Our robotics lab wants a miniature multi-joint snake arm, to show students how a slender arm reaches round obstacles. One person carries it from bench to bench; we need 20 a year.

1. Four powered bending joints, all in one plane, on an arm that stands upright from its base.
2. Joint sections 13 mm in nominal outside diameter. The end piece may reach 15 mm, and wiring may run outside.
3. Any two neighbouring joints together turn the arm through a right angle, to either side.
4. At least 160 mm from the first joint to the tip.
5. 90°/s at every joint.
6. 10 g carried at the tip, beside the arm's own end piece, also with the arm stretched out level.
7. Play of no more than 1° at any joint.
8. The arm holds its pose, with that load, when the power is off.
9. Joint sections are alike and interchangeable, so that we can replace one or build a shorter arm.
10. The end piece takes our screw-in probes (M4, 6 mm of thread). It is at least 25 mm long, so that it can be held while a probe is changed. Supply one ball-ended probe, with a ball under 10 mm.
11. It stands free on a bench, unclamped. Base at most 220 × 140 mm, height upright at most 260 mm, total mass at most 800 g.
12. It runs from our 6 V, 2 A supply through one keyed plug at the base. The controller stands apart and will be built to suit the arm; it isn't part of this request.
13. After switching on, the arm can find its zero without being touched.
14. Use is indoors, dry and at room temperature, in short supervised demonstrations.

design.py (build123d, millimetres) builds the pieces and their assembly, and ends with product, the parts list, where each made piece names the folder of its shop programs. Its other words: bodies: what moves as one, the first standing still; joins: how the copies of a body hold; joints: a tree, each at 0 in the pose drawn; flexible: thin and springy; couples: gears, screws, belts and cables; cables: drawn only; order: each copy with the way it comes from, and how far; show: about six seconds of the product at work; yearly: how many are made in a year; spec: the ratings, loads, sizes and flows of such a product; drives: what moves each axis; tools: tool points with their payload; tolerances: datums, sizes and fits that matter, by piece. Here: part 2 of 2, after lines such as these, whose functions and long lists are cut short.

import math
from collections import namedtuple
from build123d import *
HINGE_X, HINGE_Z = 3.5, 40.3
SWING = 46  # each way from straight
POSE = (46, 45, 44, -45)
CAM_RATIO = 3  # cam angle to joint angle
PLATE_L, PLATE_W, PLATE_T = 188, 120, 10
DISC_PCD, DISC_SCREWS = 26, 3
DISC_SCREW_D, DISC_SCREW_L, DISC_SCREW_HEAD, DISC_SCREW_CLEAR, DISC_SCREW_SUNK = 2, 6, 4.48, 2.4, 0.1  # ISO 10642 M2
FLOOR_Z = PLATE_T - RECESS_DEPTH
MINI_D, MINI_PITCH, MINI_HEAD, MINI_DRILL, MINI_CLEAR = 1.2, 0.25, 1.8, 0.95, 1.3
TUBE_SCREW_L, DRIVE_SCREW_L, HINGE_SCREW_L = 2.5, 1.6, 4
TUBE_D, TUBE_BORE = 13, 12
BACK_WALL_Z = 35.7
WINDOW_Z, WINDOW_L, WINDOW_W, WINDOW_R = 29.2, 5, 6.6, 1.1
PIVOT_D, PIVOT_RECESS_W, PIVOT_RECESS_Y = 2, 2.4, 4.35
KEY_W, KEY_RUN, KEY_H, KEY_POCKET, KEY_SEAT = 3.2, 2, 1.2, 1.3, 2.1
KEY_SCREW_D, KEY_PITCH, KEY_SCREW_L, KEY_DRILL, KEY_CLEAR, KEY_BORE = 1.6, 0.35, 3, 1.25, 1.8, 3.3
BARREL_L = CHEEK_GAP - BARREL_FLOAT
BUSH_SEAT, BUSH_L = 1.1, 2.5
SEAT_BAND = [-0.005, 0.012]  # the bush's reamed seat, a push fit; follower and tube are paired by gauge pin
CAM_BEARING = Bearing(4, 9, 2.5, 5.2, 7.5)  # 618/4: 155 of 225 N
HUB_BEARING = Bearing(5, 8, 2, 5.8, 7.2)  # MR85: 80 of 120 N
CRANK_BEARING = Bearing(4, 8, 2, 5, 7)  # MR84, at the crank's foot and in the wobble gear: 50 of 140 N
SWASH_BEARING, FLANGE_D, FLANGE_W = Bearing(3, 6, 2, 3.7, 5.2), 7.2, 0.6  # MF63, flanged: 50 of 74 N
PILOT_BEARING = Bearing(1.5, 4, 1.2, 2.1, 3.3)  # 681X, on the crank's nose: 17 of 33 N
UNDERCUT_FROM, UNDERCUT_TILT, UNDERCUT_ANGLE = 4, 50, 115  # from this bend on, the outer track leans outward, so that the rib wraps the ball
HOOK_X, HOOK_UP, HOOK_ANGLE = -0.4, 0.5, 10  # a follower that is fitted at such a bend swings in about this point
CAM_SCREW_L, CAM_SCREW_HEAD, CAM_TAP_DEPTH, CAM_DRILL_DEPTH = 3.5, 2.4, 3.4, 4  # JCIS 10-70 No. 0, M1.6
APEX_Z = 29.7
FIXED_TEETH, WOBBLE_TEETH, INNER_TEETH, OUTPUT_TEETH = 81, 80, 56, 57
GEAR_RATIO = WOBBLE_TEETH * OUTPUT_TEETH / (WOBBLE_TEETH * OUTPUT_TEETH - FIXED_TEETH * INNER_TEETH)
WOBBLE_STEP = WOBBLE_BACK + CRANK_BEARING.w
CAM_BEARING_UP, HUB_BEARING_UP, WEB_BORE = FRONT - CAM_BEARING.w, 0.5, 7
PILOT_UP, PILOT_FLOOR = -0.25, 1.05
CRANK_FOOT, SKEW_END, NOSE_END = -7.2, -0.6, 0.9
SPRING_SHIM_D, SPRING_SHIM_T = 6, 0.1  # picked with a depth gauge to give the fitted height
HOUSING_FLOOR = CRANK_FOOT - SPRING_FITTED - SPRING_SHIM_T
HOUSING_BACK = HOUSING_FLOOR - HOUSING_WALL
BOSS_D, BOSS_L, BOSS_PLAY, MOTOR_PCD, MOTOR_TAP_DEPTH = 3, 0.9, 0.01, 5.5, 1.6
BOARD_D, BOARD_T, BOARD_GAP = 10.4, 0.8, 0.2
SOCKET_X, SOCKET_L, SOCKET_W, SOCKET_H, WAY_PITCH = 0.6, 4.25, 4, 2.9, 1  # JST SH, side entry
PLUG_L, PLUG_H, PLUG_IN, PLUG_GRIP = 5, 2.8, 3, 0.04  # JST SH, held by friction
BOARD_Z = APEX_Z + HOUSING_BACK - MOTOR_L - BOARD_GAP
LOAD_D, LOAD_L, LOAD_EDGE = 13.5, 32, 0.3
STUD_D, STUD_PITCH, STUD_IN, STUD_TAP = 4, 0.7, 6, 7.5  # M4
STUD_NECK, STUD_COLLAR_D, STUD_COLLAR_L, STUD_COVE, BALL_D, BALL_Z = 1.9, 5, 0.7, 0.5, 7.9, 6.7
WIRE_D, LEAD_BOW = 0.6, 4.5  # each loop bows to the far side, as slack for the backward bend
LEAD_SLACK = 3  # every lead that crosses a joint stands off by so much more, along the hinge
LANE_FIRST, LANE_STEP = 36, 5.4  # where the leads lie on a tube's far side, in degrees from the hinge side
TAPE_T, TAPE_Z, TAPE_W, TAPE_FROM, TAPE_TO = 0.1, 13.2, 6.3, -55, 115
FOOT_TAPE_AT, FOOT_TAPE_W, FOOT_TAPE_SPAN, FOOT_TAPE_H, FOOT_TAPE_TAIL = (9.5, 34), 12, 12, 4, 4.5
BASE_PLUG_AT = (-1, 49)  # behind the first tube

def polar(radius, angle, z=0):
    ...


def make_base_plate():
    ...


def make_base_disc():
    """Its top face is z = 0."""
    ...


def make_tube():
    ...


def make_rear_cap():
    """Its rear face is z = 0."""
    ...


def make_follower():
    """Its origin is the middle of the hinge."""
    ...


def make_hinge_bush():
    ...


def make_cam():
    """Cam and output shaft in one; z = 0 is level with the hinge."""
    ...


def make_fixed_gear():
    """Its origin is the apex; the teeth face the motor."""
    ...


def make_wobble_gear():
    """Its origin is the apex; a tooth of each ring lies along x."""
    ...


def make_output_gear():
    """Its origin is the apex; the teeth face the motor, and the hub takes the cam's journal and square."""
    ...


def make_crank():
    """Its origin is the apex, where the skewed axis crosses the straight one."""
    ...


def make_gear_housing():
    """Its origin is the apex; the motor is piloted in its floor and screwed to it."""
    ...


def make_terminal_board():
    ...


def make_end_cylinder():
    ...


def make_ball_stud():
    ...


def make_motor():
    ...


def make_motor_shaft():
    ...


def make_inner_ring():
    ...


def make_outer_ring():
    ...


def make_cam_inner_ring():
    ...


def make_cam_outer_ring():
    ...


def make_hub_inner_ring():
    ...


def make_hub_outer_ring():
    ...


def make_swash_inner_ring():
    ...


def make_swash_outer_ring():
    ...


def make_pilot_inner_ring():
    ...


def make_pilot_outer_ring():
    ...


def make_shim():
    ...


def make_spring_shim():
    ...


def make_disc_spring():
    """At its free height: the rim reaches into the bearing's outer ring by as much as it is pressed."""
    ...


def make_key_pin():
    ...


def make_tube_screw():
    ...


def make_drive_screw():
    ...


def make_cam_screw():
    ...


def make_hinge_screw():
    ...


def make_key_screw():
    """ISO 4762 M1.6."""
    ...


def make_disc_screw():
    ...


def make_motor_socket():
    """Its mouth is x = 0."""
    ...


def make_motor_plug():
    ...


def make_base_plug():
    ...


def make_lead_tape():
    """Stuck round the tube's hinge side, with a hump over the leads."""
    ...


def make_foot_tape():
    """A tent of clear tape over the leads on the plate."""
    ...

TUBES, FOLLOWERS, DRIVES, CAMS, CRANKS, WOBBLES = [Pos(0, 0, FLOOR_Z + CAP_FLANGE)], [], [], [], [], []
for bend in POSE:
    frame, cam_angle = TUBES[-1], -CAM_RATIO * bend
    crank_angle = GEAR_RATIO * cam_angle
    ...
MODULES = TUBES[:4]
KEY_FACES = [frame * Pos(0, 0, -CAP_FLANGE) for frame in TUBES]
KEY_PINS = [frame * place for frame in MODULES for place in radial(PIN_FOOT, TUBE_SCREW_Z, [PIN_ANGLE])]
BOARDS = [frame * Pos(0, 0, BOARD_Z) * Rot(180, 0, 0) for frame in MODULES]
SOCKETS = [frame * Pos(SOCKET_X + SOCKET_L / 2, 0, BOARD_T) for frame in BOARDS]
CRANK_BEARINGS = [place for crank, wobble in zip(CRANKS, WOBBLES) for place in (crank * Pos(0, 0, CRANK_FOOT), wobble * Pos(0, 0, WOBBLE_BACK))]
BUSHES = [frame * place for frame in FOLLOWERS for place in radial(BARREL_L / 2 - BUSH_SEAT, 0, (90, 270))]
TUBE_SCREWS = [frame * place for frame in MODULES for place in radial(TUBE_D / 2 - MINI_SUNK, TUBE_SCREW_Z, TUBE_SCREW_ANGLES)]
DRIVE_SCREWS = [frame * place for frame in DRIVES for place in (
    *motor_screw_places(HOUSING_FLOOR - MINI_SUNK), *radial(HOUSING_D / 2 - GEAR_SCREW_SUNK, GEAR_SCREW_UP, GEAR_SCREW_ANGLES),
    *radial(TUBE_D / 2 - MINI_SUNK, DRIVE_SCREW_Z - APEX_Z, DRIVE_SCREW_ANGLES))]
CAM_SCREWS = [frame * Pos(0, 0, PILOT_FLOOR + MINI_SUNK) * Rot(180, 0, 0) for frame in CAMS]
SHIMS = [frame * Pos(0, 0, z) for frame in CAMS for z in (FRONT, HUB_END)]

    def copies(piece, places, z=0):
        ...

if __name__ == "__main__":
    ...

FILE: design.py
    assembly = Compound(children=[
        Location() * make_base_plate(),  # Base plate-1
        Pos(0, 0, FLOOR_Z) * make_base_disc(),  # Base disc-1
        *copies(make_disc_screw(), [Rot(180, 0, 0) * place for place in PolarLocations(DISC_PCD / 2, DISC_SCREWS)], -DISC_SCREW_SUNK),  # Disc screw
        *copies(make_rear_cap(), KEY_FACES[:4]),  # Rear cap
        *copies(make_key_screw(), KEY_FACES, KEY_SEAT),  # Key screw
        *copies(make_key_pin(), KEY_PINS),  # Key pin
        *copies(make_tube(), MODULES),  # Tube
        *copies(make_tube_screw(), TUBE_SCREWS),  # Tube screw
        *copies(make_gear_housing(), DRIVES),  # Gear housing
        *copies(make_drive_screw(), DRIVE_SCREWS),  # Drive screw
        *copies(make_motor(), DRIVES, HOUSING_BACK),  # Motor
        *copies(make_motor_shaft(), CRANKS, HOUSING_BACK),  # Motor shaft
        *copies(make_terminal_board(), BOARDS),  # Terminal board
        *copies(make_motor_socket(), SOCKETS),  # Motor socket
        *copies(make_motor_plug(), SOCKETS),  # Motor plug
        *copies(make_spring_shim(), DRIVES, HOUSING_FLOOR),  # Spring shim
        *copies(make_disc_spring(), DRIVES, HOUSING_FLOOR + SPRING_SHIM_T),  # Disc spring
        *copies(make_crank(), CRANKS),  # Crank
        *copies(make_inner_ring(), CRANK_BEARINGS),  # Inner ring
        *copies(make_outer_ring(), CRANK_BEARINGS),  # Outer ring
        *copies(make_swash_inner_ring(), WOBBLES, WOBBLE_STEP),  # Swash inner ring
        *copies(make_swash_outer_ring(), WOBBLES, WOBBLE_STEP),  # Swash outer ring
        *copies(make_pilot_inner_ring(), CRANKS, PILOT_UP),  # Pilot inner ring
        *copies(make_pilot_outer_ring(), CAMS, PILOT_UP),  # Pilot outer ring
        *copies(make_wobble_gear(), WOBBLES),  # Wobble gear
        *copies(make_fixed_gear(), DRIVES),  # Fixed gear
        *copies(make_output_gear(), CAMS),  # Output gear
        *copies(make_hub_inner_ring(), CAMS, HUB_BEARING_UP),  # Hub inner ring
        *copies(make_hub_outer_ring(), DRIVES, HUB_BEARING_UP),  # Hub outer ring
        *copies(make_cam_inner_ring(), CAMS, CAM_BEARING_UP),  # Cam inner ring
        *copies(make_cam_outer_ring(), DRIVES, CAM_BEARING_UP),  # Cam outer ring
        *copies(make_shim(), SHIMS),  # Shim
        *copies(make_cam(), CAMS, HINGE_Z - APEX_Z),  # Cam
        *copies(make_cam_screw(), CAM_SCREWS),  # Cam screw
        *copies(make_follower(), FOLLOWERS),  # Follower
        *copies(make_hinge_bush(), BUSHES),  # Hinge bush
        *copies(make_hinge_screw(), BUSHES, BUSH_L),  # Hinge screw
        KEY_FACES[4] * make_end_cylinder(),  # End cylinder-1
        KEY_FACES[4] * Pos(0, 0, LOAD_L) * make_ball_stud(),  # Ball stud-1
        *copies(make_lead_tape(), MODULES, TAPE_Z),  # Lead tape
        Pos(*FOOT_TAPE_AT, PLATE_T) * make_foot_tape(),  # Foot tape-1
        Pos(*BASE_PLUG_AT, PLATE_T) * make_base_plug(),  # Base plug-1
    ])


def at(frame, x=0, y=0, z=0):
    return [round(v, 4) for v in (frame * Pos(x, y, z)).position]


def way(frame, x=0, y=0, z=1):
    return [round(v, 6) for v in ((frame * Pos(x, y, z)).position - frame.position).normalized()]


def thread(d, pitch, start, end, male=True, x=0):
    return {"male": male, "d": d, "pitch": pitch, "from": [x, 0, start], "to": [x, 0, end]}


def put(names, frame, travel, *direction):
    return {"put": names.split(", "), "from": way(frame, *direction), "travel": travel}


def hook(frame, bend):
    """How a follower's outer peg comes out from under the rib."""
    return {"turn": {"at": at(frame, HOOK_X, 0, HINGE_Z + HOOK_UP), "axis": way(frame, 0, -1, 0), "angle": HOOK_ANGLE}} if bend > UNDERCUT_FROM else {}


def ring_names(place):
    return [f"{place} {side} ring".strip().capitalize() for side in ("outer", "inner")]


def rings(place, number):
    return ", ".join(f"{name}-{number}" for name in ring_names(place))


LINKS = ["base", "link 1", "link 2", "link 3", "tool"]
bodies = {name: [] for name in LINKS}
# Teeth, tracks, pegs and hinges run in MoS2 grease, and the ball bearings in light oil.
joins, joints, couples, drives = [["Foot tape-1", "Base plate-1", "glue"], ["Base plug-1", "Base plate-1", "rests"]], [], [], []
order = [{"put": ["Base plate-1"]}, put("Base disc-1", Location(), 10),
         put(", ".join(f"Disc screw-{k + 1}" for k in range(DISC_SCREWS)), Location(), 10, 0, 0, -1)]
for i, frame in enumerate(MODULES):
    n, link, next_link = i + 1, LINKS[i], LINKS[i + 1]
    foot, swash = 2 * i + 1, 2 * i + 2
    cam_shim, bearing_shim = f"Shim-{2 * i + 1}", f"Shim-{2 * i + 2}"
    six, four, pair = range(6 * i, 6 * i + 6), range(4 * i, 4 * i + 4), (2 * i, 2 * i + 1)
    motor_screws, gear_screws, side_screws = ([put(f"Drive screw-{k + 1}", DRIVE_SCREWS[k], travel) for k in six[first:first + 2]] for first, travel in ((0, 15), (2, 5), (4, 5)))
    bodies[link] += [f"{name}-{n}" for name in ("Rear cap", "Key screw", "Key pin", "Tube", "Gear housing", "Fixed gear", "Cam outer ring", "Hub outer ring", "Spring shim",
                                                "Disc spring", "Motor", "Terminal board", "Motor socket", "Motor plug", "Lead tape")]
    bodies[link] += [f"Outer ring-{foot}"] + [f"Tube screw-{k + 1}" for k in four] + [f"Drive screw-{k + 1}" for k in six]
    bodies[next_link] += [f"Follower-{n}"] + [f"{name}-{k + 1}" for name in ("Hinge bush", "Hinge screw") for k in pair]
    bodies[f"cam {n}"] = [f"{name}-{n}" for name in ("Cam", "Output gear", "Cam screw", "Cam inner ring", "Hub inner ring", "Pilot outer ring")] + [cam_shim, bearing_shim]
    bodies[f"rotor {n}"] = [f"{name}-{n}" for name in ("Crank", "Motor shaft", "Swash inner ring", "Pilot inner ring")] + [f"Inner ring-{foot}", f"Inner ring-{swash}"]
    bodies[f"wobble gear {n}"] = [f"Wobble gear-{n}", f"Outer ring-{swash}", f"Swash outer ring-{n}"]
    # One ring of each bearing is pressed, by its own face; the other slides on, so no pressing force passes through the balls.
    joins += [[pressed, f"{seat}-{n}", "press"] for pressed, seat in (
        (f"Cam outer ring-{n}", "Fixed gear"), (f"Hub inner ring-{n}", "Output gear"), (f"Inner ring-{foot}", "Crank"), (f"Pilot inner ring-{n}", "Crank"),
        (f"Outer ring-{swash}", "Wobble gear"), (f"Swash outer ring-{n}", "Wobble gear"))]
    joins += [[f"Key pin-{n}", f"Rear cap-{n}", "glue"], [f"Lead tape-{n}", f"Tube-{n}", "glue"],
              [f"Terminal board-{n}", f"Motor-{n}", "solder"], [f"Motor socket-{n}", f"Terminal board-{n}", "solder"], [f"Motor plug-{n}", f"Motor socket-{n}", "press"]]
    joints += [
        {"name": f"J{n}", "type": "hinge", "on": link, "moves": next_link, "at": at(FOLLOWERS[i]), "axis": [0, 1, 0], "range": [-SWING - POSE[i], SWING - POSE[i]]},
        {"name": f"cam {n}", "type": "hinge", "on": link, "moves": f"cam {n}", "at": at(DRIVES[i], z=CAM_BEARING_UP), "axis": way(frame)},
        {"name": f"rotor {n}", "type": "hinge", "on": link, "moves": f"rotor {n}", "at": at(DRIVES[i], z=CRANK_FOOT), "axis": way(frame)},
        {"name": f"wobble {n}", "type": "hinge", "on": f"rotor {n}", "moves": f"wobble gear {n}", "at": at(WOBBLES[i], z=WOBBLE_STEP), "axis": way(WOBBLES[i])}]
    # The motor drives, but the couples run back from the joint; the wobble gear's angle is its turn on the crank
    couples += [
        {"follows": f"cam {n}", "drive": f"J{n}", "ratio": -CAM_RATIO, "between": [f"Cam-{n}", f"Follower-{n}"]},
        {"follows": f"wobble {n}", "drive": f"cam {n}", "ratio": -GEAR_RATIO * FIXED_TEETH / WOBBLE_TEETH, "between": [f"Wobble gear-{n}", f"Output gear-{n}"]},
        {"follows": f"rotor {n}", "drive": f"wobble {n}", "ratio": -WOBBLE_TEETH / FIXED_TEETH, "between": [f"Fixed gear-{n}", f"Wobble gear-{n}"]}]
    # Through 570 to 1 the rated torque asks 0.8 mN m of the motor's 1.1, the spring's drag included; 90 degrees a second is 8550 rpm.
    drives.append({"joint": f"J{n}", "by": [f"Motor-{n}", f"Motor shaft-{n}"], "rated": 0.11, "peak": 0.16, "speed": 90, "brake": False})
    order += [
        {"group": f"board {n}", "steps": [{"put": [f"Terminal board-{n}"]}, put(f"Motor socket-{n}", BOARDS[i], 5)]},
        {"group": f"swash {n}", "steps": [{"put": [f"Wobble gear-{n}"]}, put(rings("Swash", n), WOBBLES[i], 6, 0, 0, -1), put(rings("", swash), WOBBLES[i], 6, 0, 0, -1)]},
        {"group": f"crank {n}", "steps": [{"put": [f"Crank-{n}"]}, put(rings("", foot), frame, 5, 0, 0, -1), put(f"@swash {n}", WOBBLES[i], 8), put(rings("Pilot", n), frame, 4)]},
        {"group": f"input {n}", "steps": [
            {"put": [f"Gear housing-{n}"]}, put(f"Motor-{n}, Motor shaft-{n}", frame, 6, 0, 0, -1), *motor_screws, put(f"@board {n}", BOARDS[i], 5),
            put(f"Spring shim-{n}", frame, 13), put(f"Disc spring-{n}", frame, 13), put(f"@crank {n}", frame, 13)]},
        {"group": f"hub {n}", "steps": [{"put": [f"Output gear-{n}"]}, put(rings("Hub", n), frame, 5)]},
        {"group": f"output {n}", "steps": [
            {"put": [f"Fixed gear-{n}"]}, put(rings("Cam", n), frame, 5), put(cam_shim, frame, 5), put(f"Cam-{n}", frame, 8), put(bearing_shim, frame, 7, 0, 0, -1),
            put(f"@hub {n}", frame, 7, 0, 0, -1), put(f"Cam screw-{n}", CAM_SCREWS[i], 7)]},
        {"group": f"drive {n}", "steps": [{"put": [f"@input {n}"]}, put(f"@output {n}", frame, 8), *gear_screws]},
        {"group": f"module {n}", "steps": [
            {"put": [f"Tube-{n}"]}, put(f"@drive {n}", frame, 45, 0, 0, -1), *side_screws,
            {**put(f"Follower-{n}", frame, 12), **hook(frame, POSE[i])}, *[put(f"{name}-{k + 1}", BUSHES[k], 8) for name in ("Hinge bush", "Hinge screw") for k in pair]]},
        {"group": f"cap {n}", "steps": [{"put": [f"Rear cap-{n}"]}, put(f"Key pin-{n}", KEY_PINS[i], 6)]},
        put(f"@cap {n}", frame, 6), put(f"Key screw-{n}", frame, 8), put(f"@module {n}", frame, 8),
        *[put(f"Tube screw-{k + 1}", TUBE_SCREWS[k], 5) for k in four], put(f"Motor plug-{n}", frame, 8, 1, 0, 0), put(f"Lead tape-{n}", frame, 6, *polar(1, (TAPE_FROM + TAPE_TO) / 2))]
bodies["tool"] += ["End cylinder-1", "Key screw-5", "Ball stud-1"]
order += [put("End cylinder-1", TUBES[4], 6), put("Key screw-5", TUBES[4], 36), put("Ball stud-1", TUBES[4], 10), put("Base plug-1", Location(), 5), put("Foot tape-1", Location(), 6)]


def lead(motor, core):
    """One motor lead: out of the rear slot, over the joint behind it, down the far side of the tubes, stuck under the clear tape and into the base plug."""
    def point(k, place, heading):
        return [LINKS[k], at(TUBES[k], *place), way(TUBES[k], *heading)]

    number, y = 2 * motor + core, (core - 0.5) * WAY_PITCH
    lane, lie = LANE_FIRST + (number - 2) * LANE_STEP, (TUBE_D + WIRE_D) / 2 + 0.03
    plug_x, plug_z, down = SOCKET_X + SOCKET_L / 2 + PLUG_L - PLUG_IN, BOARD_Z - BOARD_T - PLUG_H / 2, (0, 0, -1)
    slack = Vector(0, LEAD_SLACK)
    route = [point(motor, (plug_x, y, plug_z), (1, 0, -0.4 if motor else 0))]
    if motor:
        route += [point(motor, (7.4 + core / 2, y + LEAD_BOW, 0.8), (-0.1, 0.9, -1)), point(motor - 1, polar(lie + LEAD_BOW, LANE_FIRST + (2 + core) * LANE_STEP, BACK_WALL_Z + 1) + slack, (-0.5, 0, -1))]
    for k in range(motor - 1, -1, -1):
        route += [point(k, polar(lie, lane, z), down) for z in (WINDOW_Z, TAPE_Z + TAPE_W, TAPE_Z)]
        if k:
            route += [point(k, polar(lie + 1.8, lane + 14, 0) + slack, down), point(k - 1, polar(lie + 1.8, lane + 14, BACK_WALL_Z) + slack, down)]
    stuck = polar(FOOT_TAPE_H - WIRE_D / 2, 90 + (number - 3.5) * 10)
    x, z = FOOT_TAPE_AT[0] + stuck.X + math.copysign(0.3, stuck.X), PLATE_T + stuck.Y
    route += [["base", [x + 1.5, 12, z + 0.5], [0, 1, -0.1]], *[["base", [x, FOOT_TAPE_AT[1] + side * FOOT_TAPE_W / 2, z], [0, 1, 0]] for side in (-1, 1)],
              ["base", [BASE_PLUG_AT[0] + PLUG_L - PLUG_IN, BASE_PLUG_AT[1] + (3.5 - number) * WAY_PITCH, PLATE_T + PLUG_H / 2], [-1, 0, 0]]]
    return {"d": WIRE_D, "finish": ("red plastic", "black plastic")[core], "through": route}


def ring_entries(place, code, size, inner_grams, outer_grams):
    """The entries of a ball bearing's two rings."""
    unit = {"bought": f"ball bearing {code} open, {size.bore:g} x {size.d:g} x {size.w:g}, play MC3", "material": "bearing steel 100Cr6", "finish": "steel"}
    return {name: {**unit, "grams": grams} for name, grams in zip(ring_names(place), (outer_grams, inner_grams))}


MOTOR = {"bought": "coreless dc motor 11.9 x 14, 6 V 1 W, 0.3 A, 1.1 mN m, ball bearings, 1.5 mm shaft with flat"}
MINI = {"material": "stainless steel 304", "finish": "stainless steel"}
SINK = (MINI_HEAD - MINI_D) / 2

product = {
    "name": "Four-joint cam manipulator, 13 mm",
    "yearly": 20,
    "pieces": {
        "Base plate": {"folder": "base_plate", "material": "aluminium 6061-T6", "finish": "aluminium"},
        "Base disc": {"folder": "base_disc", "material": "aluminium 6061-T6", "finish": "aluminium"},
        "Tube": {"folder": "tube", "material": "stainless steel 420", "finish": "stainless steel"},
        "Rear cap": {"folder": "rear_cap", "material": "aluminium 7075-T6", "finish": "aluminium"},
        "Follower": {"folder": "follower", "material": "case-hardening steel 16MnCr5", "finish": "blackened steel"},
        "Hinge bush": {"folder": "hinge_bush", "material": "phosphor bronze", "finish": "bronze"},
        "Cam": {"folder": "cam", "material": "case-hardening steel 16MnCr5", "finish": "blackened steel"},
        "Gear housing": {"folder": "gear_housing", "material": "aluminium 6061-T6", "finish": "black anodised aluminium"},
        "Fixed gear": {"folder": "fixed_gear", "material": "alloy steel 42CrMo4", "finish": "blackened steel"},
        "Output gear": {"folder": "output_gear", "material": "alloy steel 42CrMo4", "finish": "steel"},
        "Wobble gear": {"folder": "wobble_gear", "material": "phosphor bronze", "finish": "bronze"},
        "Crank": {"folder": "crank", "material": "stainless steel 303", "finish": "stainless steel"},
        "Terminal board": {"folder": "terminal_board", "material": "FR4", "finish": "green plastic"},
        "End cylinder": {"folder": "end_cylinder", "material": "aluminium 6061-T6", "finish": "aluminium",
                         "threads": [thread(STUD_D, STUD_PITCH, LOAD_L, LOAD_L - STUD_TAP, False)]},
        "Ball stud": {"folder": "ball_stud", "material": "stainless steel 303", "finish": "chrome", "threads": [thread(STUD_D, STUD_PITCH, 0, -STUD_IN)]},
        "Motor": {**MOTOR, "material": "steel, nickel plated", "finish": "nickel", "grams": 6.8,
                  "threads": [thread(MINI_D, MINI_PITCH, 0, -MOTOR_TAP_DEPTH, False, side * MOTOR_PCD / 2) for side in (1, -1)]},
        "Motor shaft": {**MOTOR, "material": "stainless steel", "finish": "steel", "grams": 0.22},
        **ring_entries("", "MR84", CRANK_BEARING, 0.12, 0.27),
        **ring_entries("Cam", "618/4", CAM_BEARING, 0.18, 0.5),
        **ring_entries("Hub", "MR85", HUB_BEARING, 0.1, 0.2),
        **ring_entries("Swash", "MF63", SWASH_BEARING, 0.06, 0.2),
        **ring_entries("Pilot", "681X", PILOT_BEARING, 0.02, 0.06),
        "Shim": {"bought": "shim ring 4 x 5.2 x 0.2, stainless", **MINI, "grams": 0.01},
        "Spring shim": {"bought": "shim ring 3 x 6 x 0.1, steel, DIN 988", "material": "steel", "finish": "steel", "grams": 0.02},
        "Disc spring": {"bought": "disc spring DIN 2093 C, 8 x 4.2 x 0.2, 39 N", "material": "spring steel", "finish": "blackened steel", "grams": 0.06, "flexible": True},
        "Key pin": {"bought": "ISO2338 1.5x4"},
        "Key screw": {"bought": "ISO4762 M1.6x3"},
        "Disc screw": {"bought": "ISO10642 M2x6"},
        "Tube screw": {"bought": "precision countersunk screw M1.2 x 2.5, cross recess No. 0", **MINI, "grams": 0.025, "threads": [thread(MINI_D, MINI_PITCH, -SINK, -TUBE_SCREW_L)]},
        "Drive screw": {"bought": "precision countersunk screw M1.2 x 1.6, cross recess No. 0", "material": "steel", "finish": "blackened steel", "grams": 0.02,
                        "threads": [thread(MINI_D, MINI_PITCH, -SINK, -DRIVE_SCREW_L)]},
        "Cam screw": {"bought": "precision countersunk screw M1.6 x 3.5, cross recess No. 0", "material": "steel", "finish": "blackened steel", "grams": 0.06,
                      "threads": [thread(KEY_SCREW_D, KEY_PITCH, (KEY_SCREW_D - CAM_SCREW_HEAD) / 2, -CAM_SCREW_L)]},
        "Hinge screw": {"bought": "precision pan head screw M1.2 x 4, cross recess No. 0", **MINI, "grams": 0.04, "threads": [thread(MINI_D, MINI_PITCH, 0, -HINGE_SCREW_L)]},
        "Motor socket": {"bought": "JST SM02B-SRSS-TB socket, 2 ways, 1 A", "material": "PA6", "finish": "ivory plastic", "grams": 0.06},
        "Motor plug": {"bought": "JST SHR-02V-S-B keyed plug, 2 ways, 1 A", "material": "PA6", "finish": "white plastic", "grams": 0.04},
        "Base plug": {"bought": "JST SHR-08V-S-B keyed power plug, 8 ways, 6 V, 1 A a way", "material": "PA6", "finish": "white plastic", "grams": 0.12},
        "Lead tape": {"bought": "white adhesive tape, 6.3 mm", "material": "PET", "finish": "white plastic", "grams": 0.02, "flexible": True},
        "Foot tape": {"bought": "clear adhesive tape, 12 mm", "material": "PET", "finish": "clear", "grams": 0.04, "flexible": True},
    },
    "bodies": bodies,
    "joins": joins,
    "joints": joints,
    "couples": couples,
    "drives": drives,
    # The pegs bear the peak torque at 0.6 of yield; neither they nor the tubes' roots bear a hand's full force.
    "tools": [{"on": "Ball stud-1", "at": at(KEY_FACES[4], z=LOAD_L + BALL_Z), "payload_kg": 0.01}],
    # One rail: 6 V, 2 A, from the controller, which stands apart; its stop switch cuts this rail.
    # Motors 1 to 4: one H-bridge of 0.45 A each, on ways 1-2, 3-4, 5-6 and 7-8 of the base plug (1 A a way),
    # through a red and a black AWG 30 lead to the socket on the motor's terminal board.
    # Each bridge's current limit, about 0.3 A, is trimmed to the joint's peak torque.
    # No brake, encoder or fan: the controller homes on the cams' stops and counts the commutation ripple.
    "cables": [lead(motor, core) for motor in range(4) for core in range(2)],
    "order": order,
    "show": [
        {"move": {"J1": -46, "J2": -45, "J3": -44, "J4": 45}, "seconds": 1},
        {"move": {"J1": -81, "J2": -10, "J3": -79, "J4": 85}, "seconds": 1},
        {"move": {"J1": -11, "J2": -85, "J3": -4, "J4": 5}, "seconds": 1.5},
        {"move": {"J1": -11, "J2": -5, "J3": 1, "J4": 85}, "seconds": 1.5},
        {"move": {"J1": 0, "J2": 0, "J3": 0, "J4": 0}, "seconds": 1.5},
    ],
    "tolerances": {"Follower": {"features": [{"at": [0, side * (BARREL_L - BUSH_SEAT) / 2, 0], "d": PIVOT_D, "size": SEAT_BAND} for side in (1, -1)]}},
    "spec": {"grams": 715, "volts": 6, "watts": 11},
}
